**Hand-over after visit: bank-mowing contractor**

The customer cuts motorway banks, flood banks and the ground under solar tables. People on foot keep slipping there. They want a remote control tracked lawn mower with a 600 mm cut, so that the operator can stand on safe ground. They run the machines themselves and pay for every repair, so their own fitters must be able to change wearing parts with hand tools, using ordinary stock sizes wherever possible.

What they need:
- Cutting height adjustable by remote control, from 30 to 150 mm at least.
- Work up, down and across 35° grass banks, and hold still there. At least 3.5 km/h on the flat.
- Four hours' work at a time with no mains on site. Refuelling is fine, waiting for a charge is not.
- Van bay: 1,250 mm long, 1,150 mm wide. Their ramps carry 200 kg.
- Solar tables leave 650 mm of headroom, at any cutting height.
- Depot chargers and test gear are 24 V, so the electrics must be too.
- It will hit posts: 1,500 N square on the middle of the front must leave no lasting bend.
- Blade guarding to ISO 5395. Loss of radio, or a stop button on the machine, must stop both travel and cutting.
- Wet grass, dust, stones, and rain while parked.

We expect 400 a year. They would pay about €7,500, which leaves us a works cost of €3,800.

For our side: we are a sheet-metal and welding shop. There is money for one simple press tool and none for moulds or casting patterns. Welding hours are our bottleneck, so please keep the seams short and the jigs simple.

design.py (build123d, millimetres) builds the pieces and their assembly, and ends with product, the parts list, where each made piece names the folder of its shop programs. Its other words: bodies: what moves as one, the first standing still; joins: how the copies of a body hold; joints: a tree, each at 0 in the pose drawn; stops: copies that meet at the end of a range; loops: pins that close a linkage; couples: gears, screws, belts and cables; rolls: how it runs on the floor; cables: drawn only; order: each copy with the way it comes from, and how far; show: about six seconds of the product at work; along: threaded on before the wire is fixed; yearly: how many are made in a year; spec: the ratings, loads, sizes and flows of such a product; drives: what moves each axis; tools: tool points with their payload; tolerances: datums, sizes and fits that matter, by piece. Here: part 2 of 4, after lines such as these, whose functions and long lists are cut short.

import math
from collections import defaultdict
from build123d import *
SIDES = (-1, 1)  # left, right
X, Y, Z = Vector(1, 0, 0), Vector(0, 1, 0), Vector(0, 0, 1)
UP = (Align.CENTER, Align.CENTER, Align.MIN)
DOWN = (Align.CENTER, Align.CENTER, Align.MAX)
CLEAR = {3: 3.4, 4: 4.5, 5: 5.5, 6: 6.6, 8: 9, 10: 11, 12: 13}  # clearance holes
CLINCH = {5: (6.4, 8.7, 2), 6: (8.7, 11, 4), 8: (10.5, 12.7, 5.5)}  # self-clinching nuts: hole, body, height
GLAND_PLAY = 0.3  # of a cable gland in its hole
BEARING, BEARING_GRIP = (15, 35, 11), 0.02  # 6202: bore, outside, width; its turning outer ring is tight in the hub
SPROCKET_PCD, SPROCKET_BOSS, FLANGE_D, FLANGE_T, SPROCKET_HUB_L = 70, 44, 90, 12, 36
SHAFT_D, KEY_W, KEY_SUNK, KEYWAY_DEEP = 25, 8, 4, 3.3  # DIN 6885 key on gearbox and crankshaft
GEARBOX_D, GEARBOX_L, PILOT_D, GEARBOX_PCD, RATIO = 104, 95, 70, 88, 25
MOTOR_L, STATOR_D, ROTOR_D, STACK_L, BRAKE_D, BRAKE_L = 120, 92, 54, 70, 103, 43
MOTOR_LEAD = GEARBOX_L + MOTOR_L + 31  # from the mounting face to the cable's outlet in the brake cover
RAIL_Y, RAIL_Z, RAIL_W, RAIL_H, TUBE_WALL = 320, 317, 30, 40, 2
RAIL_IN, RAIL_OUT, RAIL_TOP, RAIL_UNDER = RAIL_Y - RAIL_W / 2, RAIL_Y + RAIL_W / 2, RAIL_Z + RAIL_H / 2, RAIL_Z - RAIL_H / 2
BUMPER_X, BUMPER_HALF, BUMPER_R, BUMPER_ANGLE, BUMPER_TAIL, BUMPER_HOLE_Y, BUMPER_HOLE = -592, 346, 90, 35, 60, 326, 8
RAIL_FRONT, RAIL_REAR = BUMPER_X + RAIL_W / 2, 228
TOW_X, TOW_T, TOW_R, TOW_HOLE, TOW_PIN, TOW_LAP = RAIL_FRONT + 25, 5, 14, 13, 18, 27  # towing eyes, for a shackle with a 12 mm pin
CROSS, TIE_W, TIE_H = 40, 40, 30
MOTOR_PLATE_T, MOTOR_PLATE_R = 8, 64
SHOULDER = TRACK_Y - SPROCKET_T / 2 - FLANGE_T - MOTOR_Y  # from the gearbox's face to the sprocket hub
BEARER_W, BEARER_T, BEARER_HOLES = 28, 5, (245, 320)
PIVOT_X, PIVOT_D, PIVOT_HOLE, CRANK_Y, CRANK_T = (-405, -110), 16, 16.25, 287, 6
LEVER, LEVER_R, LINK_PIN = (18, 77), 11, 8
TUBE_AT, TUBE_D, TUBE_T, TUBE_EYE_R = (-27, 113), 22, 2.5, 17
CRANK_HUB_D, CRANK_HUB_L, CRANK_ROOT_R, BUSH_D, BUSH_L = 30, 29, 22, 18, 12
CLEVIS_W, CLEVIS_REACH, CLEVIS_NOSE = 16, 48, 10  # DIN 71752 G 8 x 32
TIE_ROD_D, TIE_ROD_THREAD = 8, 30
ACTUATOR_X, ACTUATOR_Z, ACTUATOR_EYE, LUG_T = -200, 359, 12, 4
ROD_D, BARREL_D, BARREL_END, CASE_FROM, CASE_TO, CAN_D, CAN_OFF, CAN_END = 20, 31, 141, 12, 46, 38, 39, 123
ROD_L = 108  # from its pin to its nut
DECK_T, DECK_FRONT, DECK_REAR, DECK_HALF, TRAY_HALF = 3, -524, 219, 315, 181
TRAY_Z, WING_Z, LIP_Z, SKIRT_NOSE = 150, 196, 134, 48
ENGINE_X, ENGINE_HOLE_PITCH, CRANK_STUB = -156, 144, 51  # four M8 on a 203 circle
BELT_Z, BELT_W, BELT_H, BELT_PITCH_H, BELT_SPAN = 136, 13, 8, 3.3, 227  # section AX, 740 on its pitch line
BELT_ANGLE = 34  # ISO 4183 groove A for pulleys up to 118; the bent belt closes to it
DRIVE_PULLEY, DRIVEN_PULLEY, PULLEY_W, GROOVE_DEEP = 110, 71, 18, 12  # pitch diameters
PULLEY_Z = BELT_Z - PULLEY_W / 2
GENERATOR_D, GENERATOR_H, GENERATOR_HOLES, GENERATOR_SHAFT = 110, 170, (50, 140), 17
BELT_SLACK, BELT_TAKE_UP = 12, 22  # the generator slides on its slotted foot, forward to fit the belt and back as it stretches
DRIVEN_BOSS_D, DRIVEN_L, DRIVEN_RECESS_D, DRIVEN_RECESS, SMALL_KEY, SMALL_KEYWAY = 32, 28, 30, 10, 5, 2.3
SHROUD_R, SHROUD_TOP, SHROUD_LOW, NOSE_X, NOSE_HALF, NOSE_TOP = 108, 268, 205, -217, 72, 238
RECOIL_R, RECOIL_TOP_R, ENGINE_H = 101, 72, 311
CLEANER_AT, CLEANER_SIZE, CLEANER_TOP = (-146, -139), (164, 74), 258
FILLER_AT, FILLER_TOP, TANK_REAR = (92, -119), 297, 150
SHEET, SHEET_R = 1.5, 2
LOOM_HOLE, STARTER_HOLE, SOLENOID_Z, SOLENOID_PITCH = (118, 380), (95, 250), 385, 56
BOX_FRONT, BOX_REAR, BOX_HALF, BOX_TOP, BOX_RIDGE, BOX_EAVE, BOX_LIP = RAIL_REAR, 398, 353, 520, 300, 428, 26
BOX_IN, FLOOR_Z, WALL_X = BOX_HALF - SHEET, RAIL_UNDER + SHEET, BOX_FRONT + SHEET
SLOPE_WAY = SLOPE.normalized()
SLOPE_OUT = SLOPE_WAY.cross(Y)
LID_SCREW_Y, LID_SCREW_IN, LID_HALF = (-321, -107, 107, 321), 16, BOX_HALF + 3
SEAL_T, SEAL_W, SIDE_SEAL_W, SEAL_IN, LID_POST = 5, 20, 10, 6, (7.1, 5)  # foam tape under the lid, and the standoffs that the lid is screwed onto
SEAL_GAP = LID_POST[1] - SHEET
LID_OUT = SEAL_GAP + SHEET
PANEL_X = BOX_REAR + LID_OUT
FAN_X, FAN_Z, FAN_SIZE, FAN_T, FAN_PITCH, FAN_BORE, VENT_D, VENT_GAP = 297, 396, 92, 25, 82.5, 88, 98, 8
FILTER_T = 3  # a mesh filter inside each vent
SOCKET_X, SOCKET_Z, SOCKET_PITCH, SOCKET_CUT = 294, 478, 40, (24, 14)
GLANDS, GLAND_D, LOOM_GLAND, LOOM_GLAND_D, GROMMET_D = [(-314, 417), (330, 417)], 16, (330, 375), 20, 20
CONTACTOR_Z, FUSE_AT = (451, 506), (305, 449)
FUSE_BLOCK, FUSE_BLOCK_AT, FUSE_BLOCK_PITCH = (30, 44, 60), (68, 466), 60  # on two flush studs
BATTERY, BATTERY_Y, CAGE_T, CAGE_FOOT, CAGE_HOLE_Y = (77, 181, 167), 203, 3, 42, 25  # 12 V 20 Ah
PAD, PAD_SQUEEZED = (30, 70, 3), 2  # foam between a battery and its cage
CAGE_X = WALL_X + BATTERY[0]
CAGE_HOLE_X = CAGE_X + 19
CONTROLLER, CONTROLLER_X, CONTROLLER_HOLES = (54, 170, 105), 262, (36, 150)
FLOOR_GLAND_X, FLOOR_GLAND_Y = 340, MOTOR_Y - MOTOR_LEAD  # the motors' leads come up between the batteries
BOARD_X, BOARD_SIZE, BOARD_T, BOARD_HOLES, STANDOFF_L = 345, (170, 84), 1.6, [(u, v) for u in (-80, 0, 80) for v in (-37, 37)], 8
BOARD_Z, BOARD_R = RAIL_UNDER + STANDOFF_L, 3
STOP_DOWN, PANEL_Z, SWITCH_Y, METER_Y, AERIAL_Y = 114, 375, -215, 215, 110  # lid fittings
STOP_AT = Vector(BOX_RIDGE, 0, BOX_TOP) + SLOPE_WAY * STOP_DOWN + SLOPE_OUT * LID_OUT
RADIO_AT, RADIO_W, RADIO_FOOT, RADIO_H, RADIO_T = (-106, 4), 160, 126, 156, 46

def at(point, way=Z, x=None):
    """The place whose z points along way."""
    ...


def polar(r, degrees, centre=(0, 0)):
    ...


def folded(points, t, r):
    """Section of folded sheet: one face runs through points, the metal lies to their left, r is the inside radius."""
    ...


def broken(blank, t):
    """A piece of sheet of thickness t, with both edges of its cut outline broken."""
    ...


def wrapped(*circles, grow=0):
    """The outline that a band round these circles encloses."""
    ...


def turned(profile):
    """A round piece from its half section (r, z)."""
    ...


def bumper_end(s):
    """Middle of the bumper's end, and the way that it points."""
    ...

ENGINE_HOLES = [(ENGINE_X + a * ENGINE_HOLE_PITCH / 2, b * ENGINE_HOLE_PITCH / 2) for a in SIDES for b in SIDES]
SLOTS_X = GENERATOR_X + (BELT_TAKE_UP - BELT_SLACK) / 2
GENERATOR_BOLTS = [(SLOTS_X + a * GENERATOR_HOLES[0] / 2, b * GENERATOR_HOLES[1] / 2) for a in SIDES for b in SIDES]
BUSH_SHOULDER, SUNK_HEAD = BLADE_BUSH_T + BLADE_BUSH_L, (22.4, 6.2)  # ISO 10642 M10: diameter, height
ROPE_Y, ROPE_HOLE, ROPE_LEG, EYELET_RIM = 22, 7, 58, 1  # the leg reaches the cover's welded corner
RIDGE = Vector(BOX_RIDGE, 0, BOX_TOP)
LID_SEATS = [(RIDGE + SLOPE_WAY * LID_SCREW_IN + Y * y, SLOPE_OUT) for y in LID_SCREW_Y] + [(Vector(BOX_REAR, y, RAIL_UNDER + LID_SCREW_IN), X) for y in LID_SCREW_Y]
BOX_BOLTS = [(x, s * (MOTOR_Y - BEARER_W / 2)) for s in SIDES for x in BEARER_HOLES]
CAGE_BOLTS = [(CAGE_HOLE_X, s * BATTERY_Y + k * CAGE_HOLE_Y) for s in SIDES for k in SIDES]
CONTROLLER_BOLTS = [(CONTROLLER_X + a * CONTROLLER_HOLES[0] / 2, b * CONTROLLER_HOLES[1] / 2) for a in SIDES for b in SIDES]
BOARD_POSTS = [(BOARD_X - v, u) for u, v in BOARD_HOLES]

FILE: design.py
FAN_SCREWS = [(FAN_X + a * FAN_PITCH / 2, FAN_Z + b * FAN_PITCH / 2) for a in SIDES for b in SIDES]
FLOOR_GLANDS = [(FLOOR_GLAND_X, s * FLOOR_GLAND_Y) for s in SIDES]
BOX_DRAINS = [(x, s * (RAIL_IN - 3)) for x in BEARER_HOLES for s in SIDES]
FUSE_STUDS = [(FUSE_BLOCK_AT[0] + s * FUSE_BLOCK_PITCH / 2, FUSE_BLOCK_AT[1]) for s in SIDES]
STANDOFF_D, STUD_D, STOP_HOLE, SWITCH_HOLE, METER_HOLE, AERIAL_HOLE = 4.2, 5, 22.3, 22.3, 28.5, 6.6


def make_box_body():
    lip = RIDGE + SLOPE_WAY * BOX_LIP
    with BuildPart() as box:
        with BuildSketch(Plane.XZ):
            add(folded([(lip.X, lip.Z), (BOX_RIDGE, BOX_TOP), (BOX_FRONT, BOX_TOP), (BOX_FRONT, RAIL_UNDER), (BOX_REAR, RAIL_UNDER),
                        (BOX_REAR, RAIL_UNDER + BOX_LIP)], SHEET, SHEET_R))
        extrude(amount=BOX_IN, both=True)
        with BuildSketch(Plane.XY.offset(RAIL_UNDER)):
            for spots, d in ((BOX_BOLTS, CLINCH[6][0]), (CAGE_BOLTS, CLINCH[5][0]), (CONTROLLER_BOLTS, CLEAR[5]), (BOARD_POSTS, STANDOFF_D),
                             (FLOOR_GLANDS, LOOM_GLAND_D + GLAND_PLAY), (BOX_DRAINS, 6)):
                with Locations(spots):
                    Circle(d / 2)
        extrude(amount=SHEET, mode=Mode.SUBTRACT)
        with BuildSketch(Plane.YZ.offset(BOX_FRONT)):
            for spots, d in ((GLANDS, GLAND_D + GLAND_PLAY), ([LOOM_GLAND], LOOM_GLAND_D + GLAND_PLAY), ([FUSE_AT, *[(0, z) for z in CONTACTOR_Z]], CLEAR[5]),
                             (FUSE_STUDS, STUD_D)):
                with Locations(spots):
                    Circle(d / 2)
        extrude(amount=SHEET, mode=Mode.SUBTRACT)
        with Locations([at(p, out) for p, out in LID_SEATS]):
            Cylinder(LID_POST[0] / 2, 4 * SHEET, mode=Mode.SUBTRACT)
    return box.part


def box_end_blank(with_socket):
    with BuildPart() as end:
        with BuildSketch(Plane.XZ) as outline:
            Polygon((BOX_FRONT, RAIL_UNDER), (BOX_REAR, RAIL_UNDER), (BOX_REAR, BOX_EAVE), (BOX_RIDGE, BOX_TOP), (BOX_FRONT, BOX_TOP), align=None)
            fillet(outline.vertices(), SHEET_R + SHEET)
            with Locations((FAN_X, FAN_Z)):
                Circle(FAN_BORE / 2, mode=Mode.SUBTRACT)
            with Locations(FAN_SCREWS + [(SOCKET_X + s * SOCKET_PITCH / 2, SOCKET_Z) for s in SIDES] * with_socket):
                Circle(CLEAR[4] / 2, mode=Mode.SUBTRACT)
            if with_socket:
                with Locations((SOCKET_X, SOCKET_Z)):
                    RectangleRounded(SOCKET_CUT[0] + 0.6, SOCKET_CUT[1] + 0.6, 3, mode=Mode.SUBTRACT)
        extrude(amount=SHEET / 2, both=True)
    return end.part


def make_box_end_left():
    return broken(box_end_blank(with_socket=True), SHEET)


def make_box_end_right():
    return broken(box_end_blank(with_socket=False), SHEET)


def lid_line(off, short):
    """Foot, eave and top of the box's opening in side view, set out by off and ending short of the floor and the ridge."""
    eave = Vector(BOX_REAR, 0, BOX_EAVE) + (X + SLOPE_OUT) * off / (1 + SLOPE_OUT.X)
    top = RIDGE + SLOPE_WAY * short + SLOPE_OUT * off
    return [(BOX_REAR + off, RAIL_UNDER + short), (eave.X, eave.Z), (top.X, top.Z)]


def box_lid_blank():
    with BuildPart() as lid:
        with BuildSketch(Plane.XZ):
            add(folded(lid_line(LID_OUT, SEAL_IN - 1), SHEET, SHEET_R))
        extrude(amount=LID_HALF, both=True)
        holes = [(p + out * LID_OUT, out, CLEAR[5] + 0.5) for p, out in LID_SEATS] + [(STOP_AT, SLOPE_OUT, STOP_HOLE)]
        holes += [((PANEL_X, y, PANEL_Z), X, d) for y, d in ((SWITCH_Y, SWITCH_HOLE), (METER_Y, METER_HOLE), (AERIAL_Y, AERIAL_HOLE))]
        for point, out, d in holes:
            with Locations(at(point, out)):
                Cylinder(d / 2, 4 * SHEET, mode=Mode.SUBTRACT)
    return lid.part


def make_box_lid():
    return broken(box_lid_blank(), SHEET)


def make_vent_cover():
    with BuildPart() as cover:
        with BuildSketch():
            Circle(VENT_D / 2)
            for angle in (45, 135):
                SlotCenterToCenter(FAN_PITCH * math.sqrt(2), 13, rotation=angle)
            with GridLocations(FAN_PITCH, FAN_PITCH, 2, 2):
                Circle(CLEAR[4] / 2, mode=Mode.SUBTRACT)
        extrude(amount=SHEET)
    return cover.part


def make_battery_cage():
    """Its back lies on x = 0 against the battery, which stands on z = 0 at -x."""
    deep, wide, high = BATTERY
    half = wide / 2 + CAGE_T + 0.5
    with BuildPart() as cage:
        with BuildSketch(Plane.XZ):
            add(folded([(-deep / 2, high + PAD_SQUEEZED), (0, high + PAD_SQUEEZED), (0, 0), (CAGE_FOOT, 0)], CAGE_T, CAGE_T))
        extrude(amount=CAGE_HOLE_Y + 12, both=True)
        with BuildSketch(Plane.XY.offset(high / 2 - 20)):
            add(folded([(-deep / 2, -half), (CAGE_T, -half), (CAGE_T, half), (-deep / 2, half)], CAGE_T, CAGE_T))
        extrude(amount=40)
        with BuildSketch():
            with Locations([(CAGE_HOLE_X - CAGE_X, s * CAGE_HOLE_Y) for s in SIDES]):
                SlotCenterToCenter(3, CLEAR[5])  # the cage is pushed against its battery, then screwed down
        extrude(amount=CAGE_T, mode=Mode.SUBTRACT)
    return cage.part


def make_control_board():
    with BuildPart() as board:
        with BuildSketch():
            RectangleRounded(*BOARD_SIZE, BOARD_R)
            with Locations(BOARD_HOLES):
                Circle(3.2 / 2, mode=Mode.SUBTRACT)
        extrude(amount=BOARD_T)
    return board.part


# ---------------------------------------------------------------- standard parts

FLANGE_HEAD = {6: (10, 6.6, 14.2, 1.1), 8: (13, 8.1, 18, 1.2), 10: (15, 9.2, 22.3, 1.5)}  # DIN 6921: flats, height, flange, its edge
NYLOC = {4: (7, 3.2, 5), 5: (8, 4.7, 6.2), 8: (13, 6.8, 9.2), 10: (16, 8.4, 11.4)}  # ISO 10511: flats, hexagon, height
WASHER = {8: (8.4, 16, 1.6), 12: (13, 24, 2.5), 16: (17, 30, 3)}  # ISO 7089: bore, outside, thickness
BUTTON_HEAD = {3: (5.7, 1.65, 2), 4: (7.6, 2.2, 2.5), 5: (9.5, 2.75, 3)}  # ISO 7380: diameter, height, socket
PIN_HEAD = {8: (14, 3, 2, 3.5), 12: (20, 4, 3.2, 5.5), 16: (25, 4.5, 4, 6)}  # ISO 2341 B: head, height, cross hole, from the end
SPLIT_PIN = {8: (1.75, 16, 3.5), 12: (2.8, 20, 5.6), 16: (3.6, 25, 7.1)}  # ISO 1234, by the pin that it holds: legs, length, eye


def hexagon(flats, height, bore=0):
    with BuildPart() as head:
        with BuildSketch():
            RegularPolygon(flats / 2, 6, major_radius=False)
            if bore:
                Circle(bore / 2, mode=Mode.SUBTRACT)
        extrude(amount=height)
        Cone(0.475 * flats + 1.732 * height, 0.475 * flats, height, align=UP, mode=Mode.INTERSECT)
    return head.part


def shank(d, length):
    return turned([(0, 0), (d / 2, 0), (d / 2, 0.6 - length), (d / 2 - 0.6, -length), (0, -length)])


def stud(d, length):
    return turned([(0, 0), (d / 2, 0), (d / 2, length - 0.6), (d / 2 - 0.6, length), (0, length)])


def ring(bore, outside, height):
    return turned([(bore / 2, 0), (outside / 2, 0), (outside / 2, height), (bore / 2, height)])


def flange_bolt(d, length):
    flats, height, flange, edge = FLANGE_HEAD[d]
    with BuildPart() as bolt:
        add([hexagon(flats, height), shank(d, length), turned([(0, 0), (flange / 2, 0), (flange / 2, edge), (flats / 2 - 0.2, edge + 0.22 * (flange - flats)), (0, edge)])])
    return bolt.part


def hex_bolt(d, length, flats, height):
    with BuildPart() as bolt:
        add([hexagon(flats, height), shank(d, length)])
    return bolt.part


def socket_screw(head, d, length, socket):
    with BuildPart() as screw:
        add([turned(head), shank(d, length)])
        with BuildSketch(Plane.XY.offset(head[-1][1])):
            RegularPolygon(socket / 2, 6, major_radius=False)
        extrude(amount=-0.55 * head[-1][1], mode=Mode.SUBTRACT)
    return screw.part


def button_screw(d, length):
    across, high, socket = BUTTON_HEAD[d]
    r = across / 2
    return socket_screw([(0, 0), (r, 0), (r, 0.15 * high), (0.88 * r, 0.45 * high), (0.68 * r, 0.78 * high), (0.42 * r, high), (0, high)], d, length, socket)


def cap_screw(d, length, across, socket):
    return socket_screw([(0, 0), (across / 2, 0), (across / 2, 0.9 * d), (across / 2 - 0.1 * d, d), (0, d)], d, length, socket)


def countersunk_screw(d, length):
    across, high = SUNK_HEAD
    with BuildPart() as screw:
        add([turned([(0, 0), (across / 2, 0), (d / 2, -high), (0, -high)]), shank(d, length)])
        with BuildSketch():
            RegularPolygon(0.3 * d, 6, major_radius=False)
        extrude(amount=-0.36 * d, mode=Mode.SUBTRACT)
    return screw.part


def nyloc(d):
    flats, high, whole = NYLOC[d]
    with BuildPart() as nut:
        add([hexagon(flats, high, d), turned([(d / 2, high), (0.47 * flats, high), (0.4 * flats, whole), (d / 2, whole)])])
    return nut.part


def clinch_nut(d):
    hole, across, high = CLINCH[d]
    return turned([(d / 2, -0.9), (hole / 2, -0.9), (hole / 2, 0), (across / 2, 0), (across / 2, high), (d / 2, high)])


def clevis_pin(d, length):
    across, high, hole, end = PIN_HEAD[d]
    with BuildPart() as pin:
        add(turned([(0, high), (across / 2 - 1.2, high), (across / 2, high - 1.2), (across / 2, 0), (d / 2, 0), (d / 2, 2 - length), (d / 2 - 1, -length), (0, -length)]))
        with Locations(at((0, 0, end - length), X)):
            Cylinder(hole / 2, 2 * d, mode=Mode.SUBTRACT)
    return pin.part


def split_pin(pin_d):
    """As fitted, in the place of its clevis pin's cross hole: it lies along x with its legs opened."""
    wire, length, eye = SPLIT_PIN[pin_d]
    knee = pin_d / 2 + wire
    with BuildPart() as pin:
        with BuildSketch():
            with Locations((-pin_d / 2 - eye / 2 - 0.2, 0)):
                Circle(eye / 2)
                Circle((eye - wire) / 2, mode=Mode.SUBTRACT)
            with Locations((-pin_d / 2 - 0.6, 0)):
                Rectangle(knee + pin_d / 2 + 0.6, 0.75 * wire, align=(Align.MIN, Align.CENTER))
            for s in SIDES:
                with Locations(Location((knee - wire / 3, 0), 60 * s)):
                    Rectangle(length - pin_d - wire / 2, wire / 2, align=(Align.MIN, Align.CENTER))
        extrude(amount=0.37 * wire, both=True)
    return pin.part


def parallel_key(width, height, length):
    with BuildPart() as key:
        with BuildSketch():
            SlotOverall(length, width)
        extrude(amount=height)
    return key.part


def flanged_bush():
    return turned([(PIVOT_D / 2 + 0.03, 1), (12, 1), (12, 0), (BUSH_D / 2, 0), (BUSH_D / 2, 1.6 - BUSH_L), (BUSH_D / 2 - 0.2, 1 - BUSH_L), (PIVOT_D / 2 + 0.03, 1 - BUSH_L)])


def bearing_outer():
    bore, outside, wide = BEARING
    return turned([(10.8, 0.3), (15.2, 0.3), (15.2, 0), (outside / 2, 0), (outside / 2, wide), (15.2, wide), (15.2, wide - 0.3), (10.8, wide - 0.3)])


def grommet():
    r = GROMMET_D / 2
    return turned([(7.5, 2), (12.5, 2), (12.5, 0), (r, 0), (r, -SHEET), (12.5, -SHEET), (12.5, -SHEET - 2), (7.5, -SHEET - 2)])


def cable_gland(d, flats, height, bore):
    neck, dome = 0.4 * flats, 0.555 * flats
    with BuildPart() as gland:
        add([hexagon(flats, 3.5), shank(d, 8), turned([(0, 3.5), (neck, 3.5), (neck, 5.5), (dome, 5.5), (dome, height - 6), (neck, height), (0, height)])])
        Cylinder(bore / 2, 3 * height, mode=Mode.SUBTRACT)
    return gland.part


def make_rope_eyelet():
    """As set: rolled over both faces of the rope guide."""
    r = ROPE_HOLE / 2
    half = [(r - 0.5, 0), (r, EYELET_RIM), (r + 1.3, EYELET_RIM), (r + 2, 0), (r, 0)]
    return turned(half + [(radius, -DECK_T - z) for radius, z in half[::-1]])


def make_tube_plug():
    """Its ribs are drawn as they sit, bent back by the tube."""
    r, sleeve, tip = TUBE_D / 2, TUBE_D / 2 - TUBE_T - 1.2, TUBE_D / 2 - TUBE_T + 0.04
    ribs = [point for z in (-2, -4.5, -7, -9.5) for point in ((sleeve, z), (tip, z), (tip, z - 0.4), (sleeve, z - 0.9))]
    return turned([(0, 4), (r - 3, 3.4), (r, 1.5), (r, 0), (sleeve, 0), *ribs, (sleeve, -11), (sleeve - 1.2, -11), (sleeve - 1.2, 0), (0, 0)])


def make_clevis():
    """Its pin lies along y at the origin and its thread along +x."""
    slot = 32
    with BuildPart() as clevis:
        with Locations((-CLEVIS_NOSE, 0, 0)):
            Box(CLEVIS_NOSE + slot + 4, CLEVIS_W, CLEVIS_W, align=(Align.MIN, Align.CENTER, Align.CENTER))
        fillet(clevis.edges().filter_by(Axis.Y).group_by(Axis.X)[0], 6)
        with Locations(at((slot, 0, 0), X)):
            Cylinder(7, CLEVIS_REACH - slot, align=UP)
            Cylinder(TIE_ROD_D / 2, CLEVIS_REACH, align=UP, mode=Mode.SUBTRACT)
        Box(2 * slot, CLEVIS_W / 2, 2 * CLEVIS_W, mode=Mode.SUBTRACT)
        with Locations(at((0, 0, 0), Y)):
            Cylinder(LINK_PIN / 2 + 0.05, 2 * CLEVIS_W, mode=Mode.SUBTRACT)
    return clevis.part


def make_belt():
    a = math.asin((DRIVE_PULLEY - DRIVEN_PULLEY) / 2 / BELT_SPAN)
    r1, r2 = DRIVE_PULLEY / 2, DRIVEN_PULLEY / 2
    top1, top2 = (r1 * math.sin(a), r1 * math.cos(a)), (BELT_SPAN + r2 * math.sin(a), r2 * math.cos(a))
    low = BELT_W / 2 - BELT_H * math.tan(math.radians(BELT_ANGLE / 2))
    with BuildPart() as belt:
        with BuildLine() as pitch_line:
            Line(top1, top2)
            ThreePointArc(top2, (BELT_SPAN + r2, 0), (top2[0], -top2[1]))
            Line((top2[0], -top2[1]), (top1[0], -top1[1]))
            ThreePointArc((top1[0], -top1[1]), (-r1, 0), top1)
        with BuildSketch(Plane(origin=(*top1, 0), x_dir=(math.sin(a), math.cos(a), 0), z_dir=(math.cos(a), -math.sin(a), 0))):
            Polygon((BELT_PITCH_H, -BELT_W / 2), (BELT_PITCH_H, BELT_W / 2), (BELT_PITCH_H - BELT_H, low), (BELT_PITCH_H - BELT_H, -low), align=None)
        sweep(path=pitch_line.wire())
    return belt.part


def with_keyway(shaft, d, width, sunk, z, length, tapped, end):
    """The shaft with a keyway toward +x and a tapped hole (thread, depth) in its end."""
    with BuildPart() as cut:
        add(shaft)
        with BuildSketch(Plane.YZ.offset(d / 2 - sunk)):
            with Locations((0, z)):
                SlotOverall(length, width, rotation=90)
        extrude(amount=sunk, mode=Mode.SUBTRACT)
        with Locations((0, 0, end)):
            Cylinder(tapped[0] / 2, 2 * tapped[1], mode=Mode.SUBTRACT)
    return cut.part


# ---------------------------------------------------------------- gearmotor: z points outward from its mounting face

MOTOR_FROM, MOTOR_TO = -GEARBOX_L - MOTOR_L, -GEARBOX_L
STACK_Z = (MOTOR_FROM + MOTOR_TO - STACK_L) / 2
NOSE_END, OUTPUT_END = SHOULDER - 5, SHOULDER + SPROCKET_HUB_L - 1
OUTPUT_KEY_Z, OUTPUT_KEY_L = SHOULDER + 17, 32
OUTPUT_BEARING, OUTPUT_BEARINGS_Z = (30, 55, 13), (-8, NOSE_END - 21)
MOTOR_BEARINGS_Z = (MOTOR_FROM + 1, MOTOR_TO - 12)
GEARBOX_HOLES = [polar(GEARBOX_PCD / 2, 45 + 90 * k) for k in range(4)]


def make_gearbox_case():
    r, seat = GEARBOX_D / 2, OUTPUT_BEARING[1] / 2
    with BuildPart() as case:
        add(turned([(9, -GEARBOX_L), (r, -GEARBOX_L), (r, -82), (r - 2, -82), (r - 2, -22), (r, -22), (r, 0), (PILOT_D / 2, 0), (PILOT_D / 2, MOTOR_PLATE_T + 1),
                    (33, MOTOR_PLATE_T + 3), (33, NOSE_END), (21, NOSE_END), (21, NOSE_END - 8), (seat, NOSE_END - 8), (seat, -18), (42, -18), (42, -84), (9, -84)]))
        with Locations(GEARBOX_HOLES):
            Cylinder(8 / 2, 16, align=DOWN, mode=Mode.SUBTRACT)
    return case.part


def make_gearbox_output():
    with BuildPart() as output:
        add(turned([(0, OUTPUT_END), (SHAFT_D / 2 - 1, OUTPUT_END), (SHAFT_D / 2, OUTPUT_END - 1), (SHAFT_D / 2, SHOULDER), (15, SHOULDER), (15, -20), (39, -20), (39, -28),
                    (8, -28), (8, -52), (39, -52), (39, -58), (0, -58)]))
        for z in (-28, -58):
            with Locations((0, 0, z)), PolarLocations(25, 3):
                Cylinder(16, 22, align=DOWN)
    return with_keyway(output.part, SHAFT_D, KEY_W, KEY_SUNK, OUTPUT_KEY_Z, OUTPUT_KEY_L, (10, 27), OUTPUT_END)


def make_output_seal():
    """A lip seal 30 x 42 x 7, open toward the grease at z = 0."""
    r = OUTPUT_BEARING[0] / 2
    return turned([(21, 0), (21, 7), (r + 0.1, 7), (r + 1.4, 5), (r - 0.3, 2), (r + 1.6, 0.4), (r + 2.5, 0.8), (r + 2.2, 5), (19.4, 5), (19.4, 0)])


def make_motor_case():
    r, bore = GEARBOX_D / 2, STATOR_D / 2
    with BuildPart() as case:
        add(turned([(8, MOTOR_FROM), (r, MOTOR_FROM), (r, MOTOR_FROM + 26), (r - 3, MOTOR_FROM + 26), (r - 3, MOTOR_TO - 12), (r, MOTOR_TO - 12), (r, MOTOR_TO), (8, MOTOR_TO),
                    (8, MOTOR_TO - 1), (17.5, MOTOR_TO - 1), (17.5, MOTOR_TO - 12), (bore, MOTOR_TO - 12), (bore, MOTOR_FROM + 12), (17.5, MOTOR_FROM + 12), (17.5, MOTOR_FROM + 1), (8, MOTOR_FROM + 1)]))
        with Locations((0, 0, MOTOR_FROM + 26)), PolarLocations(r - 2.2, 18):
            Box(4, 3, MOTOR_L - 38, align=UP)  # cooling ribs
    return case.part


def make_motor_stator():
    with BuildPart() as stator:
        with BuildSketch(Plane.XY.offset(STACK_Z)):
            Circle(STATOR_D / 2)
            Circle(ROTOR_D / 2 + 0.6, mode=Mode.SUBTRACT)
        extrude(amount=STACK_L)
        with Locations((0, 0, STACK_Z + STACK_L / 2)), PolarLocations(36, 12):
            Box(12, 12, STACK_L + 20)  # coils
    return stator.part


def make_motor_rotor():
    tail = MOTOR_FROM - BRAKE_L
    return turned([(0, tail), (7.45, tail), (7.45, STACK_Z), (ROTOR_D / 2, STACK_Z), (ROTOR_D / 2, STACK_Z + STACK_L), (7.45, STACK_Z + STACK_L), (7.45, -82), (8, -82), (8, -59), (0, -59)])


def make_motor_brake():
    r = BRAKE_D / 2
    return turned([(7.6, 0), (r, 0), (r, -3), (r - 12, -3), (r - 12, -10), (r, -10), (r, 2 - BRAKE_L), (r - 2, -BRAKE_L), (7.6, -BRAKE_L)])


def make_brake_cover():
    r, deep = GEARBOX_D / 2 + 1.5, BRAKE_L + 6
    with BuildPart() as cover:
        add(turned([(r, 4), (r, 5 - deep), (r - 5, -deep), (0, -deep), (0, 1.5 - deep), (r - 5.6, 1.5 - deep), (r - 1.5, 5.6 - deep), (r - 1.5, 4)]))
        with Locations(at((r - 1.4, 0, -MOTOR_LEAD - MOTOR_FROM), X)):
            Cylinder(10, 5, align=UP)  # the lead is moulded in here
            Cylinder(6.7, 12, mode=Mode.SUBTRACT)
    return cover.part


# ---------------------------------------------------------------- actuator: z runs from the rear pin along the rod, the motor lies at -x

LEAD_AT, COLLAR_L = (-CAN_OFF - CAN_D / 2, 0, CASE_FROM + 23), 6


def make_actuator_housing():
    with BuildPart() as housing:
        with BuildSketch(Plane.XY.offset(CASE_FROM)):
            with Locations((-CAN_OFF / 2, 0)):
                SlotCenterToCenter(CAN_OFF, CAN_D + 1)
        extrude(amount=CASE_TO - CASE_FROM)
        fillet(housing.edges().group_by(Axis.Z)[0], 5)
        with BuildSketch(Plane.XY.offset(CASE_TO - 12)):
            with Locations((-CAN_OFF / 2, 0)):
                SlotCenterToCenter(CAN_OFF, CAN_D + 2)
                SlotCenterToCenter(CAN_OFF, CAN_D, mode=Mode.SUBTRACT)
        extrude(amount=0.8, mode=Mode.SUBTRACT)  # gearbox joint
        with BuildSketch(Plane.XY.offset(CASE_TO)):
            RectangleRounded(BARREL_D + 3, BARREL_D, 11)
        extrude(amount=BARREL_END - 12 - CASE_TO)
        with Locations([(x, s * BARREL_D / 2, CASE_TO + COLLAR_L) for x in (-5, 5) for s in SIDES]):
            Box(1, 1.2, BARREL_END, align=UP, mode=Mode.SUBTRACT)  # lines of the drawn barrel
        with BuildSketch(Plane.XY.offset(CASE_TO)):
            RectangleRounded(BARREL_D + 5, BARREL_D + 3, 12)
            with Locations((-CAN_OFF, 0)):
                Circle(CAN_D / 2 + 0.4)
        extrude(amount=COLLAR_L)  # collars of barrel and motor
        with Locations([(x, s * 11, CASE_FROM) for x in (-CAN_OFF - 4, -CAN_OFF / 2) for s in SIDES]):
            Cylinder(2.75, 2, align=DOWN)  # screws of the gear case
        with BuildSketch(Plane.XZ):
            Circle(9)
            Rectangle(18, CASE_FROM + 1, align=(Align.CENTER, Align.MIN))
            Circle(LINK_PIN / 2 + 0.1, mode=Mode.SUBTRACT)
        extrude(amount=ACTUATOR_EYE / 2, both=True)
        with Locations((0, 0, CASE_TO)):
            Cylinder(ROD_D / 2 + 0.15, BARREL_END, align=UP, mode=Mode.SUBTRACT)
    return housing.part


def make_actuator_wiper():
    with BuildPart() as wiper:
        with BuildSketch(Plane.XY.offset(BARREL_END - 12)):
            RectangleRounded(BARREL_D + 4, BARREL_D + 1, 12)
            Circle(ROD_D / 2 + 0.15, mode=Mode.SUBTRACT)
        extrude(amount=12)
        fillet(wiper.faces().sort_by(Axis.Z)[-1].outer_wire().edges(), 3)
    return wiper.part


def make_actuator_motor():
    with BuildPart() as motor:
        with Locations((-CAN_OFF, 0, CASE_TO + COLLAR_L)):
            Cylinder(CAN_D / 2, CAN_END - 8 - CASE_TO - COLLAR_L, align=UP)
    return motor.part


def make_actuator_motor_cap():
    with BuildPart() as cap:
        with Locations((-CAN_OFF, 0, CAN_END - 8)):
            Cylinder(CAN_D / 2, 8, align=UP)
            fillet(cap.edges().group_by(Axis.Z)[-1], 2)
            Cylinder(6, 11, align=UP)
            with PolarLocations(13, 2):
                Cylinder(2.5, 9.5, align=UP)
    return cap.part


def make_actuator_rod():
    """Its pin is the origin."""
    with BuildPart() as push_rod:
        with Locations((0, 0, ROD_D / 2)):
            Cylinder(ROD_D / 2, ROD_L + ROD_D / 2, align=DOWN)
        chamfer(push_rod.edges().group_by(Axis.Z)[-1], 2)
        with Locations(at((0, 0, 0), Y)):
            Cylinder(LINK_PIN / 2 + 0.1, 2 * ROD_D, mode=Mode.SUBTRACT)
    return push_rod.part


# ---------------------------------------------------------------- engine and generator: the origin is on the shaft, at the foot

CASE_R, CASE_TOP, BORE_Z, HEAD_X, HEAD_HALF = 88, SHROUD_LOW, 140, -205, 52
CRANK_KEY_Z, CRANK_KEY_L, CRANK_THREAD = -29, 40, 9.525  # 3/8-24 UNF in the crankshaft's end
STARTER_AT = (62, 112)
FOOT_HOLES = [(x - ENGINE_X, y) for x, y in ENGINE_HOLES]


def block(x, y, z, r=0):
    """A block between two values along each axis, with rounded upright edges."""
    with BuildPart() as piece:
        with BuildSketch(Plane.XY.offset(z[0])):
            with Locations((sum(x) / 2, sum(y) / 2)):
                RectangleRounded(x[1] - x[0], y[1] - y[0], r) if r else Rectangle(x[1] - x[0], y[1] - y[0])
        extrude(amount=z[1] - z[0])
    return piece.part


def make_engine_block():
    with BuildPart() as engine:
        add(turned([(16.1, 0), (CASE_R - 8, 0), (CASE_R, 22), (CASE_R, 66), (CASE_R + 5, 66), (CASE_R + 5, 78), (CASE_R, 78), (CASE_R, 185), (60, 198), (16.1, 198),
                    (16.1, 176), (CASE_R - 6, 176), (CASE_R - 6, 24), (16.1, 24)]))
        with BuildSketch():
            for x, y in FOOT_HOLES:
                add(wrapped((0.65 * x, 0.65 * y, 22), (x, y, 14)))
        extrude(amount=24)
        with Locations(FOOT_HOLES):
            Cylinder(8 / 2, 22, align=UP, mode=Mode.SUBTRACT)
        with Locations(at((6 - CASE_R, 0, BORE_Z), -X)):
            Cylinder(41, 90, align=UP)
        with BuildSketch(*[Plane.YZ.offset(-CASE_R - 4 - 10 * k) for k in range(8)]):
            with Locations((0, BORE_Z)):
                RectangleRounded(2 * HEAD_HALF + 6, 112, 22)
        extrude(amount=-3)  # fins
        add(block((HEAD_X, -170), (-HEAD_HALF, HEAD_HALF), (BORE_Z - 52, CASE_TOP), 8))
        with Locations(at((HEAD_X + 13, HEAD_HALF - 4, BORE_Z + 32), Y - X)):
            Cylinder(7.5, 30, align=UP)
            Cylinder(5.5, 44, align=UP)  # spark plug and its cap
        with Locations((0, 0, 170)), PolarLocations(CASE_R + 6, 2, start_angle=90):
            Box(24, 22, CASE_TOP - 170, align=UP)  # carry the shroud
    return engine.part


def make_engine_crankshaft():
    with BuildPart() as crankshaft:
        add(turned([(0, -CRANK_STUB), (SHAFT_D / 2 - 1, -CRANK_STUB), (SHAFT_D / 2, 1 - CRANK_STUB), (SHAFT_D / 2, PULLEY_Z + PULLEY_W - TRAY_Z), (16, PULLEY_Z + PULLEY_W - TRAY_Z),
                    (16, 112), (52, 112), (52, 168), (16, 168), (16, 204), (78, 204), (78, 236), (30, 236), (30, 274), (0, 274)]))
        with Locations((0, 0, 236)), PolarLocations(62, 14):
            Box(32, 2.5, 22, align=UP)  # fan on the flywheel
    return with_keyway(crankshaft.part, SHAFT_D, KEY_W, KEY_SUNK, CRANK_KEY_Z, CRANK_KEY_L, (CRANK_THREAD, 34), -CRANK_STUB)


def make_engine_valve_cover():
    with BuildPart() as cover:
        with BuildSketch(Plane.YZ.offset(HEAD_X)):
            with Locations((0, BORE_Z)):
                RectangleRounded(96, 96, 14)
        extrude(amount=-4)
        with BuildSketch(Plane.YZ.offset(HEAD_X - 4)):
            with Locations((0, BORE_Z)):
                RectangleRounded(76, 82, 14)
        extrude(amount=-24)
        fillet(cover.edges().group_by(Axis.X)[0], 8)
        with BuildSketch(Plane.YZ.offset(HEAD_X - 28)):
            with Locations((0, BORE_Z)):
                RectangleRounded(46, 52, 6)
                RectangleRounded(36, 42, 3, mode=Mode.SUBTRACT)
        extrude(amount=1.5, mode=Mode.SUBTRACT)  # pressed bead
        with Locations([at((HEAD_X - 4, a * 40, BORE_Z + b * 40), -X) for a in SIDES for b in SIDES]):
            add(hexagon(8, 5))
    return cover.part


def shroud_plan(grow=0):
    return wrapped((0, 0, SHROUD_R), (NOSE_X + 18, NOSE_HALF - 18, 18), (NOSE_X + 18, 18 - NOSE_HALF, 18), grow=grow)


def under_shroud_top(plan, grow=0):
    """The plan, from the shroud's rim up to its top, which falls toward the nose."""
    with BuildPart() as solid:
        with BuildSketch(Plane.XZ):
            with BuildLine():
                flat = Polyline((NOSE_X - 5, NOSE_TOP + grow), (NOSE_X - 5, SHROUD_LOW), (SHROUD_R + 5, SHROUD_LOW), (SHROUD_R + 5, SHROUD_TOP + grow), (-75, SHROUD_TOP + grow))
                TangentArc(flat @ 1, flat @ 0, tangent=(-1, 0))
            make_face()
        extrude(amount=SHROUD_R + 5, both=True)
        with BuildSketch():
            add(plan)
        extrude(amount=ENGINE_H, mode=Mode.INTERSECT)
    return solid.part


def make_engine_shroud():
    with BuildSketch() as panel:
        Polygon((NOSE_X + 12, -40), (-100, -62), (-100, 62), (NOSE_X + 12, 40), align=None)
        Circle(RECOIL_R + 8, mode=Mode.SUBTRACT)
        Polygon((-186, 0), (-118, -46), (-140, 0), (-118, 46), align=None, mode=Mode.SUBTRACT)
    with BuildPart() as shroud:
        add(under_shroud_top(shroud_plan()))
        fillet([e for e in shroud.edges() if e.bounding_box().min.Z > NOSE_TOP - 5 and not e.is_interior and (e.geom_type != GeomType.LINE or abs(e.center().Y) > 1 or e.center().X < NOSE_X + 1)], 6)
        add(under_shroud_top(panel.sketch, 3))
        add(under_shroud_top(shroud_plan(-4), -4), mode=Mode.SUBTRACT)
        Cylinder(RECOIL_R - 14, ENGINE_H, align=UP, mode=Mode.SUBTRACT)
    return shroud.part


RECOIL_BOSSES = [polar(RECOIL_R - 1, 60 * k) for k in range(6)]  # every second one has a screw
RECOIL_SEAT = SHROUD_TOP + 6


def make_engine_recoil():
    foot, lean = SHROUD_TOP + 4, math.degrees(math.atan2(RECOIL_R - RECOIL_TOP_R, ENGINE_H - SHROUD_TOP - 4))
    with BuildPart() as recoil:
        add(turned([(0, ENGINE_H), (RECOIL_TOP_R - 3, ENGINE_H), (RECOIL_TOP_R + 1, ENGINE_H - 2), (RECOIL_R, foot), (RECOIL_R + 4, foot - 1), (RECOIL_R + 4, SHROUD_TOP), (RECOIL_R - 8, SHROUD_TOP),
                    (RECOIL_R - 8, foot), (RECOIL_TOP_R - 2, ENGINE_H - 4), (20, ENGINE_H - 4), (20, ENGINE_H - 12), (58, ENGINE_H - 12), (58, ENGINE_H - 30), (0, ENGINE_H - 30)]))
        columns = [60 * group + 30 + turn for group in range(6) for turn in (-17, -7, 7, 17)]
        rows = [(RECOIL_R - 3 + (RECOIL_TOP_R - RECOIL_R) * f, foot + (ENGINE_H - foot) * f) for f in (0.1, 0.3, 0.5, 0.7)]
        with Locations([Rot(0, 0, a) * Pos(r, 0, z) * Rot(0, -lean, 0) for a in columns for r, z in rows]):
            Box(12, 11, 7.5, mode=Mode.SUBTRACT)
        with Locations([Rot(0, 0, 60 * group + 30 + 12 * k) * Pos(51, 0, ENGINE_H) for group in range(6) for k in (-1.5, -0.5, 0.5, 1.5)]):
            Box(22, 5, 10, mode=Mode.SUBTRACT)
        with Locations((0, 0, ENGINE_H)):
            Cylinder(34, 1.6, mode=Mode.SUBTRACT)
        with Locations((0, 0, SHROUD_TOP)), Locations(RECOIL_BOSSES):
            Cylinder(8, RECOIL_SEAT - SHROUD_TOP, align=UP)
            Cylinder(5 / 2, RECOIL_SEAT - SHROUD_TOP, align=UP, mode=Mode.SUBTRACT)
        with Locations((0, 0, RECOIL_SEAT)), Locations(RECOIL_BOSSES):
            Cylinder(6, 12, align=UP, mode=Mode.SUBTRACT)
    return recoil.part


def make_engine_screw():
    with BuildPart() as screw:
        add([hexagon(8, 5.4), ring(4, 11, 1), shank(5, RECOIL_SEAT - SHROUD_TOP)])
    return screw.part


def make_engine_air_cleaner():
    with BuildPart() as cleaner:
        with BuildSketch(Plane.XY.offset(CLEANER_TOP - 58)):
            with Locations(CLEANER_AT):
                RectangleRounded(*CLEANER_SIZE, 34)
        extrude(amount=58)
        fillet(cleaner.edges().group_by(Axis.Z)[-1], 17)
        with BuildSketch(Plane.XY.offset(CLEANER_TOP - 58)):
            with Locations(CLEANER_AT):
                RectangleRounded(CLEANER_SIZE[0] + 4, CLEANER_SIZE[1] + 4, 36)
        extrude(amount=-12)
        with Locations((CLEANER_AT[0] + 4, CLEANER_AT[1] + 6, CLEANER_TOP)):
            Cylinder(9, 6, align=UP)
            with Locations((0, 0, 6)):
                Cylinder(15, 9, align=UP)
                with PolarLocations(13, 6):
                    Cylinder(4.5, 9, align=UP)
    return cleaner.part


def make_engine_carburettor():
    x, y = CLEANER_AT[0] - 30, CLEANER_AT[1] + 20
    with BuildPart() as carburettor:
        with Locations(at((HEAD_X + 20, -HEAD_HALF, BORE_Z), -Y)):
            Cylinder(13, 50, align=UP)
        add(block((x - 28, x + 22), (y - 26, y + 26), (BORE_Z - 20, BORE_Z + 22), 8))
        with Locations((x, y, BORE_Z - 20)):
            Cylinder(23, 34, align=DOWN)  # float bowl
            Cylinder(6, 42, align=DOWN)
            Cylinder(17, CLEANER_TOP - 70 - BORE_Z + 20, align=UP)
        add(block((x + 22, -30), (y - 12, y - 9), (BORE_Z, BORE_Z + 30)))  # throttle plate
        add(block((-66, -18), (y - 26, y + 12), (BORE_Z + 30, BORE_Z + 34), 8))
        with Locations((-45, y - 12, BORE_Z + 34)):
            Cylinder(7, 22, align=UP)
        add(block((-58, -20), (y - 20, y - 4), (BORE_Z + 56, BORE_Z + 59), 6))  # governor lever
    return carburettor.part


def make_engine_silencer():
    with BuildPart() as silencer:
        add(block((-212, -82), (92, 168), (92, 202), 14))
        fillet(silencer.edges().group_by(Axis.Z)[-1] + silencer.edges().group_by(Axis.Z)[0], 10)
        with Locations(at((HEAD_X + 20, HEAD_HALF, BORE_Z), Y)):
            Cylinder(13, 42, align=UP)
        with Locations([(-190 + 14 * k, 168, 147) for k in range(7)]):
            Box(6, 5, 72, mode=Mode.SUBTRACT)  # guard slots
        with Locations(at((-212, 135, 125), -X)):
            Cylinder(10, 10, align=UP)
            Cylinder(8, 10, align=UP, mode=Mode.SUBTRACT)
    return silencer.part


def make_engine_tank():
    with BuildPart() as tank:
        add(block((46, TANK_REAR), (-152, 140), (140, SHROUD_TOP - 8), 34))
        fillet(tank.edges().group_by(Axis.Z)[-1] + tank.edges().group_by(Axis.Z)[0], 12)
        Cylinder(SHROUD_R, ENGINE_H, align=UP, mode=Mode.SUBTRACT)
        add(block((118, 134), (-155, -140), (154, SHROUD_TOP - 22), 2))  # its bracket
        with Locations(at((126, -155, 228), -Y)):
            add(hexagon(8, 4))
        with Locations((*FILLER_AT, SHROUD_TOP - 14)):
            Cylinder(21, FILLER_TOP - SHROUD_TOP, align=UP)
        with Locations((*FILLER_AT, FILLER_TOP)):
            Cylinder(26, 20, align=DOWN)
            with Locations((0, 0, -2)), PolarLocations(25, 8):
                Cylinder(4, 18, align=DOWN)
    return tank.part


def make_engine_starter():
    with BuildPart() as starter:
        with Locations((*STARTER_AT, 36)):
            Cylinder(29, 98, align=UP)
            fillet(starter.edges(), 4)
        with BuildSketch(Plane.XY.offset(96)):
            add(wrapped((0.5 * STARTER_AT[0], 0.5 * STARTER_AT[1], 18), (*STARTER_AT, 18)))
            Circle(CASE_R, mode=Mode.SUBTRACT)
        extrude(amount=26)
    return starter.part


def make_starter_handle():
    with BuildPart() as handle:
        add(turned([(2.2, 0), (7, 0), (7, 36), (9, 58), (0, 58), (0, 30), (2.2, 30)]))
        with Locations(at((0, 0, 62), X)):
            Cylinder(9, 74)
        fillet(handle.edges().group_by(Axis.X)[0] + handle.edges().group_by(Axis.X)[-1], 5)
    return handle.part

GENERATOR_SLOTS, GENERATOR_FOOT_T = [(x - SLOTS_X, y) for x, y in GENERATOR_BOLTS], 14
GENERATOR_END, GENERATOR_KEY_L = PULLEY_Z + DRIVEN_RECESS + 0.5 - TRAY_Z, 16
GENERATOR_KEY_Z = GENERATOR_END + GENERATOR_KEY_L / 2 + 1


def make_generator_body():
    r = GENERATOR_D / 2
    with BuildPart() as generator:
        add(block((-53, 53), (-84, 84), (0, GENERATOR_FOOT_T), 8))
        add(turned([(0, 8), (r, 8), (r, 50), (r - 3, 50), (r - 3, 110), (r, 110), (r, GENERATOR_H - 22), (r - 12, GENERATOR_H), (0, GENERATOR_H)]))
        add(turned([(0, 0), (18, 0), (18, 7), (12.2, 7), (12.2, 30), (38, 30), (38, 130), (12.2, 130), (12.2, 150), (0, 150)]), mode=Mode.SUBTRACT)
        with BuildSketch():
            with Locations(GENERATOR_SLOTS):
                SlotCenterToCenter(BELT_SLACK + BELT_TAKE_UP, CLEAR[8])
        extrude(amount=GENERATOR_FOOT_T, mode=Mode.SUBTRACT)
        with Locations((0, 0, 33), (0, 0, 130)), PolarLocations(r, 14):
            Box(10, 9, 22, mode=Mode.SUBTRACT)  # vents
        with Locations([(s * 18, 20, GENERATOR_H) for s in SIDES]):
            Cylinder(6, 8, align=UP)  # terminals
    return generator.part


def make_generator_rotor():
    r, shoulder = GENERATOR_SHAFT / 2, PULLEY_Z + DRIVEN_L - TRAY_Z
    rotor = turned([(0, GENERATOR_END), (r - 0.5, GENERATOR_END), (r, GENERATOR_END + 0.5), (r, shoulder), (12, shoulder), (12, 45), (37.4, 45), (37.4, 115), (12, 115), (12, 148), (0, 148)])
    return with_keyway(rotor, GENERATOR_SHAFT, SMALL_KEY, 3, GENERATOR_KEY_Z, GENERATOR_KEY_L, (8, 22), GENERATOR_END)


# ---------------------------------------------------------------- electrics

BATTERY_POSTS = [(BATTERY[0] - 14, s * (BATTERY[1] / 2 - 12)) for s in SIDES]  # toward the lid
CONTACTOR_DEEP, SOLENOID_DEEP, STOP_DEEP, SWITCH_DEEP, METER_DEEP = 52, 48, 42, 46, 32


def make_battery():
    deep, wide, high = BATTERY
    with BuildPart() as battery:
        Box(deep, wide, high, align=(Align.MIN, Align.CENTER, Align.MIN))
        fillet(battery.edges(), 3)
        for x, y in BATTERY_POSTS:
            with Locations((x + 3, y * 1.02, high)):
                Box(28, 28, 24, mode=Mode.SUBTRACT)
            with Locations((x, y, high - 12)):
                Box(12, 12, 10, align=UP)
            with Locations(at((x + 6, y, high - 7), X, Y)):
                add(hexagon(8, 3.5))  # terminal bolt
    return battery.part


def make_battery_pad():
    with BuildPart() as pad:
        Box(*PAD, align=UP)
    return pad.part


def make_lid_seal():
    """Along the lid's upper or lower edge, before it is squeezed; its sticky face is z = 0."""
    with BuildPart() as seal:
        with BuildSketch():
            Rectangle(SEAL_W, 2 * LID_HALF)
            with Locations([(0, y) for y in LID_SCREW_Y]):
                Circle(5, mode=Mode.SUBTRACT)
        extrude(amount=-SEAL_T)
    return seal.part


def make_lid_side_seal():
    """Between the two long seals, over the edge of the box's end wall."""
    with BuildPart() as seal:
        with BuildSketch(Plane.XZ) as section:
            stuck, free = (lid_line(off, SEAL_IN + SEAL_W) for off in (SEAL_GAP, SEAL_GAP - SEAL_T))
            Polygon(*stuck, *free[::-1], align=None)
            fillet(section.vertices().sort_by_distance(stuck[1])[0], SHEET_R)
        extrude(amount=SIDE_SEAL_W / 2, both=True)
    return seal.part


def make_motor_controller():
    deep, wide, high = CONTROLLER
    with BuildPart() as controller:
        Box(deep, wide, high, align=UP)
        with Locations([(deep / 2, 0, 20 + 9 * k) for k in range(6)]):
            Box(30, wide, 6, mode=Mode.SUBTRACT)  # fins, along the box's draught
        with Locations((deep / 2, 0, high - 24)):
            Box(10, wide - 20, 22, align=(Align.MIN, Align.CENTER, Align.CENTER))  # terminal strip
        with BuildSketch(Plane.YZ.offset(deep / 2)):
            with Locations([(s * 30, 41) for s in SIDES]):
                RectangleRounded(50, 50, 3)
                Circle(24, mode=Mode.SUBTRACT)
                Circle(12)
                Rectangle(3, 50)
        extrude(amount=10)  # its own two fans blow into the fins
        with GridLocations(*CONTROLLER_HOLES, 2, 2):
            Cylinder(5 / 2, 12, align=UP, mode=Mode.SUBTRACT)
    return controller.part


def coil_switch(pitch, d, deep):
    """A contactor or solenoid: its foot lies on z = 0 with two M5 holes along x, its two studs point to +z."""
    with BuildPart() as switch:
        with BuildSketch():
            SlotCenterToCenter(pitch, 16)
        extrude(amount=9)
        Cylinder(d / 2, deep - 10, align=UP)
        with Locations([(0, s * 11, deep - 10) for s in SIDES]):
            Cylinder(4, 10, align=UP)
        with GridLocations(pitch, 0, 2, 1):
            Cylinder(5 / 2, 9, align=UP, mode=Mode.SUBTRACT)
    return switch.part


def make_contactor():
    return coil_switch(CONTACTOR_Z[1] - CONTACTOR_Z[0], 42, CONTACTOR_DEEP)


def make_starter_solenoid():
    return coil_switch(SOLENOID_PITCH, 40, SOLENOID_DEEP)


def make_fuse_holder():
    with BuildPart() as holder:
        add(block((-26, 26), (-11, 11), (0, 20), 4))
        Cylinder(5 / 2, 12, align=UP, mode=Mode.SUBTRACT)
    return holder.part


def make_fuse_block():
    """Its base lies on z = 0, and its three ways run along x."""
    deep, wide, high = FUSE_BLOCK
    with BuildPart() as holder:
        with BuildSketch():
            SlotCenterToCenter(FUSE_BLOCK_PITCH, 16, rotation=90)
            with GridLocations(0, FUSE_BLOCK_PITCH, 1, 2):
                Circle(CLEAR[5] / 2, mode=Mode.SUBTRACT)
        extrude(amount=3)
        add(block((-high / 2, high / 2), (-wide / 2, wide / 2), (0, deep), 4))
    return holder.part


def make_vent_filter():
    with BuildPart() as screen:
        with BuildSketch():
            RectangleRounded(FAN_SIZE, FAN_SIZE, 4)
            with GridLocations(FAN_PITCH, FAN_PITCH, 2, 2):
                Circle(CLEAR[4] / 2, mode=Mode.SUBTRACT)
            Circle(FAN_BORE / 2, mode=Mode.SUBTRACT)
        extrude(amount=FILTER_T)
        with BuildSketch(Plane.XY.offset(1)):
            for angle in (0, 90):
                with Locations(Rot(0, 0, angle)), GridLocations(8, 0, 11, 1):
                    Rectangle(1, FAN_SIZE)
            Circle(FAN_BORE / 2 + 1, mode=Mode.INTERSECT)
        extrude(amount=1)
    return screen.part


def make_fan_frame():
    with BuildPart() as frame:
        with BuildSketch(Plane.XY, Plane.XY.offset(FAN_T - 4)):
            RectangleRounded(FAN_SIZE, FAN_SIZE, 4)
        extrude(amount=4)
        Cylinder(FAN_SIZE / 2 - 0.2, FAN_T, align=UP)
        with GridLocations(FAN_PITCH, FAN_PITCH, 2, 2):
            Cylinder(4.2, FAN_T, align=UP)
        Cylinder(FAN_BORE / 2, FAN_T, align=UP, mode=Mode.SUBTRACT)
        Cylinder(18.5, 3, align=UP)
        Box(FAN_BORE + 1, 4, 3, align=UP)
        Box(4, FAN_BORE + 1, 3, align=UP)
        with GridLocations(FAN_PITCH, FAN_PITCH, 2, 2):
            Cylinder(4.3 / 2, FAN_T, align=UP, mode=Mode.SUBTRACT)
    return frame.part


def make_fan_rotor():
    with BuildPart() as rotor:
        with Locations((0, 0, 3)):
            Cylinder(18.5, FAN_T - 3.5, align=UP)
        with Locations([Rot(0, 0, 360 / 7 * k) * Pos(29, 0, 14) * Rot(40, 0, 0) for k in range(7)]):
            Box(26, 22, 1.2)
    return rotor.part


def make_charge_socket():
    with BuildPart() as socket:
        with BuildSketch():
            SlotCenterToCenter(SOCKET_PITCH, 16)
            RectangleRounded(SOCKET_CUT[0] + 5, SOCKET_CUT[1] + 8, 6)
            with GridLocations(SOCKET_PITCH, 0, 2, 1):
                Circle(4.3 / 2, mode=Mode.SUBTRACT)
        extrude(amount=2)
        with BuildSketch(Plane.XY.offset(5)):
            RectangleRounded(*SOCKET_CUT, 3)
        extrude(amount=-24)
        with Locations(at((0, SOCKET_CUT[1] / 2 + 1, 4), X)):
            Cylinder(2.5, SOCKET_CUT[0] - 4)  # hinge of its cap
    return socket.part


def panel_unit(front, neck, back):
    """A fitting whose collar (r, z) sits on the panel at z = 0, with a threaded neck and a body (d, to depth) behind."""
    return turned([*front, (neck / 2, 0), (neck / 2, -14), (back[0] / 2, -14), (back[0] / 2, -back[1]), (0, -back[1])])


def make_stop_body():
    return panel_unit([(0, 11), (13.5, 11), (14.75, 10), (14.75, 0)], 22, (21.8, STOP_DEEP))


def make_stop_head():
    with BuildPart() as head:
        add(turned([(0, 11), (9, 11), (9, 17), (20, 17), (20, 35), (0, 35)]))
        fillet(head.edges().group_by(Axis.Z)[-1], 9.5)
    return head.part


def make_main_switch():
    """It stands behind the panel, z = 0, with its threaded neck through it and its two studs to the back."""
    with BuildPart() as switch:
        add(turned([(0, 14), (11, 14), (11, -SHEET), (23, -SHEET), (23, 12 - SWITCH_DEEP), (0, 12 - SWITCH_DEEP)]))
        with Locations([(0, s * 11, -SWITCH_DEEP) for s in SIDES]):
            Cylinder(5, 12, align=UP)
    return switch.part


def make_main_switch_key():
    with BuildPart() as key:
        with Locations((0, 0, 14)):
            Cylinder(7, 12, align=UP)
        add(block((-4, 4), (-12, 30), (24, 38), 3))
    return key.part


def make_voltmeter():
    return panel_unit([(0, 3), (17, 3), (18.5, 1.5), (18.5, 0)], 28, (26, METER_DEEP))


def make_receiver():
    """It hangs behind the panel, z = 0, by its aerial socket."""
    with BuildPart() as receiver:
        add([block((-14, 14), (-22, 22), (-18, 0), 3), turned([(0, 0), (3.175, 0), (3.175, 9), (0, 9)])])
    return receiver.part


def make_aerial():
    return turned([(3.175, 0), (5.5, 0), (5.5, 14), (4, 48), (0, 50), (0, 10), (3.175, 10)])


# The transmitter stands on z = 0 and faces +x.
GIMBAL_Y, GIMBAL_Z, GIMBAL_D = 42, 92, 52


RADIO_SIDE = [(RADIO_FOOT / 2, 0), (RADIO_W / 2, 62), (RADIO_W / 2 - 3, RADIO_H - 18), (RADIO_W / 2 - 42, RADIO_H)]


def toggle_places():
    """One switch on each shoulder, and two above each stick."""
    low, high = (Vector(0, *corner) for corner in RADIO_SIDE[2:])
    point, out = low + (high - low) * 0.36, (high - low).cross(X)
    return [at((0, s * point.Y, point.Z), (0, s * out.Y, out.Z)) for s in SIDES] + [at((RADIO_T / 2, s * y, 129), X) for s in SIDES for y in (42, 58)]


def make_transmitter_case():
    with BuildSketch() as outline:
        Polygon(*RADIO_SIDE, *[(-y, z) for y, z in RADIO_SIDE[::-1]], align=None)
        fillet(outline.vertices(), 16)
    with BuildPart() as case:
        with BuildSketch(Plane.YZ):
            add(outline.sketch)
        extrude(amount=RADIO_T / 2, both=True)
        fillet(case.edges().group_by(Axis.X)[0] + case.edges().group_by(Axis.X)[-1], 8)
        with BuildSketch(Plane.YZ.offset(-8)):
            Rectangle(2 * RADIO_W, 3 * RADIO_H)
            add(offset(outline.sketch, -0.8, mode=Mode.PRIVATE), mode=Mode.SUBTRACT)
        extrude(amount=1, mode=Mode.SUBTRACT)  # seam of the two shells
        with BuildSketch(Plane.XY.offset(RADIO_H - 1)):
            with Locations((3, 0)):
                RectangleRounded(20, 54, 7)
        extrude(amount=11, taper=12)  # the aerial lies in this hump
        with Locations([(5, s * (RADIO_FOOT / 2 + (RADIO_W - RADIO_FOOT) / 2 * z / 62), z) for s in SIDES for z in (20, 30, 40, 50)]):
            Box(18, 2.4, 2, mode=Mode.SUBTRACT)  # grip
        with BuildSketch(Plane.YZ.offset(RADIO_T / 2)):
            with Locations([(s * GIMBAL_Y, GIMBAL_Z) for s in SIDES]):
                Circle(GIMBAL_D / 2)
            with Locations((0, 30)):
                RectangleRounded(58, 28, 3)
        extrude(amount=-5, mode=Mode.SUBTRACT)
        with BuildSketch(Plane.YZ.offset(RADIO_T / 2)):
            with Locations([(s * 39, z) for s in SIDES for z in (21, 30, 39)] + [(s * GIMBAL_Y, 58) for s in SIDES] + [(0, 72)]):
                SlotOverall(11, 6)
            with Locations([(s * 9, GIMBAL_Z + 6) for s in SIDES]):
                SlotOverall(22, 5, rotation=90)
        extrude(amount=2)  # buttons and trims
        with Locations([at((RADIO_T / 2, s * 10, 126), X) for s in SIDES]):
            Cylinder(5, 9, align=UP)  # knobs
        with BuildSketch(Plane.YZ.offset(-RADIO_T / 2)):
            with Locations((0, 40)):
                RectangleRounded(84, 54, 6)
        extrude(amount=1, mode=Mode.SUBTRACT)  # cell door
        with BuildSketch(Plane.YZ.offset(-RADIO_T / 2)):
            with Locations([(s * 54, z) for s in SIDES for z in (30, 108)]):
                Circle(3)
        extrude(amount=4, mode=Mode.SUBTRACT)  # screw wells
        with BuildSketch(Plane.YZ.offset(-RADIO_T / 2)):
            with Locations([(0, z) for z in (82, 106, 114)]):
                SlotOverall(56, 3)
            with Locations([(s * 54, 68) for s in SIDES]):
                SlotOverall(56, 9, rotation=90)
        extrude(amount=-2)  # ribs on its back
    return case.part


def make_transmitter_stick():
    return turned([(0, 0), (GIMBAL_D / 2, 0), (GIMBAL_D / 2, 4), (GIMBAL_D / 2 - 6, 2), (8, 5), (2, 7), (2, 18), (4, 18), (4, 30), (0, 30)])


def make_transmitter_screen():
    return block((-14, 14), (-29, 29), (0, 4), 3)


def make_transmitter_handle():
    back = -RADIO_T / 2
    with BuildPart() as handle:
        with BuildLine() as path:
            FilletPolyline((back, -42, RADIO_H - 32), (back - 12, -42, RADIO_H - 32), (back - 20, -42, RADIO_H + 12), (back - 20, 42, RADIO_H + 12),
                           (back - 12, 42, RADIO_H - 32), (back, 42, RADIO_H - 32), radius=6)
        with BuildSketch(Plane(path.wire() @ 0, z_dir=path.wire() % 0)):
            Circle(2)
        sweep(path=path.wire())
    return handle.part


def make_transmitter_switch():
    return turned([(0, 0), (4, 0), (4, 4), (1.4, 4), (2.2, 19), (0, 20)])


# ---------------------------------------------------------------- assembly: each copy with its place, its body and its way in

places, bodies, joins = defaultdict(list), defaultdict(list, frame=[]), []
joints, loops, couples, stops, drives = [], [], [], [], []
SIDE = {-1: "left", 1: "right"}
FLIP = Rot(180, 0, 0)
FACES = (Location(), FLIP)
FORWARD = -Y  # wheels that turn about this carry the mower toward its bumper
DRIVE_RATED, DRIVE_PEAK = 57, 115
BLADE_SWING = (-168, 118.7)  # from the blade bolt to the carrier


def up(place):
    return Plane(place).z_dir


def lifted(place, z):
    return place * Pos(0, 0, z)


class Bench:
    """Steps of assembly in their order; what is put on belongs to body unless another is named."""

    def __init__(self, name, body):
        self.name, self.body, self.steps = name, body, []

    def copy(self, piece, place, body=None):
        places[piece].append(place)
        name = f"{piece}-{len(places[piece])}"
        bodies[body or self.body].append(name)
        return name

    def fit(self, copies, *path, **how):
        """One step; path is the straight moves from the place outward."""
        if len(path) == 1:
            how.update({"from": list(path[0].normalized()), "travel": path[0].length})
        elif path:
            how.update(path=[list(move) for move in path])
        self.steps.append({"put": copies, **how})

    def put(self, piece, place, *path, body=None, weld=(), press=(), **how):
        name = self.copy(piece, place, body)
        self.fit([name], *path, **how)
        joins.extend([[name, other, "weld"] for other in weld] + [[name, other, "press"] for other in press])
        return name

    def push(self, piece, place, travel, *further, **how):
        """A screw, nut, pin or washer, which comes along its own axis."""
        return self.put(piece, place, up(place) * travel, *further, **how)

    def unit(self, parts, *path):
        """The parts of a bought unit: (piece, place, body)."""
        names = [self.copy(*part) for part in parts]
        self.fit(names, *path)
        return names

    def take(self, other, *path):
        self.steps.append({"group": other.name, "steps": other.steps})
        self.fit(["@" + other.name], *path)

    def pin(self, d, length, place, grip, *further, body=None):
        """A clevis pin with its washer and split pin."""
        self.push(f"Pin {d}x{length}", place, length + 2, *further, body=body)
        self.push(f"Washer M{d}", lifted(place, -grip) * FLIP, length - grip + 2, body=body)
        self.put(f"Split pin for {d}", lifted(place, PIN_HEAD[d][3] - length), X * -2 * SPLIT_PIN[d][1], body=body)


def hinge(name, on, point, axis, moves=None, **more):
    joints.append({"name": name, "type": "hinge", "on": on, "moves": moves or name, "at": list(point), "axis": list(axis), **more})


mower = Bench("mower", "frame")

# The welded frame
rails = {}
bumper = mower.put("Bumper", Pos(BUMPER_X, 0, RAIL_Z))
for s in SIDES:
    end, way = bumper_end(s)
    mower.push("Bumper cap", at(end + Vector(BUMPER_X, 0, RAIL_Z), way, way.cross(Z)), 20, weld=[bumper])
    rails[s] = mower.put("Rail", Pos(RAIL_FRONT, s * RAIL_Y, RAIL_Z), X * 50, weld=[bumper])
    mower.put("Towing eye", Pos(TOW_X, s * (RAIL_OUT + TOW_T / 2), RAIL_TOP + TOW_PIN), Z * 40, weld=[rails[s]])
mower.put("Cross member", Pos(RAIL_REAR - CROSS / 2, -RAIL_IN, RAIL_Z) * Rot(0, 0, 90), Z * 60, weld=rails.values())
motor_plates, guides, thrust_plates = {}, {}, {}
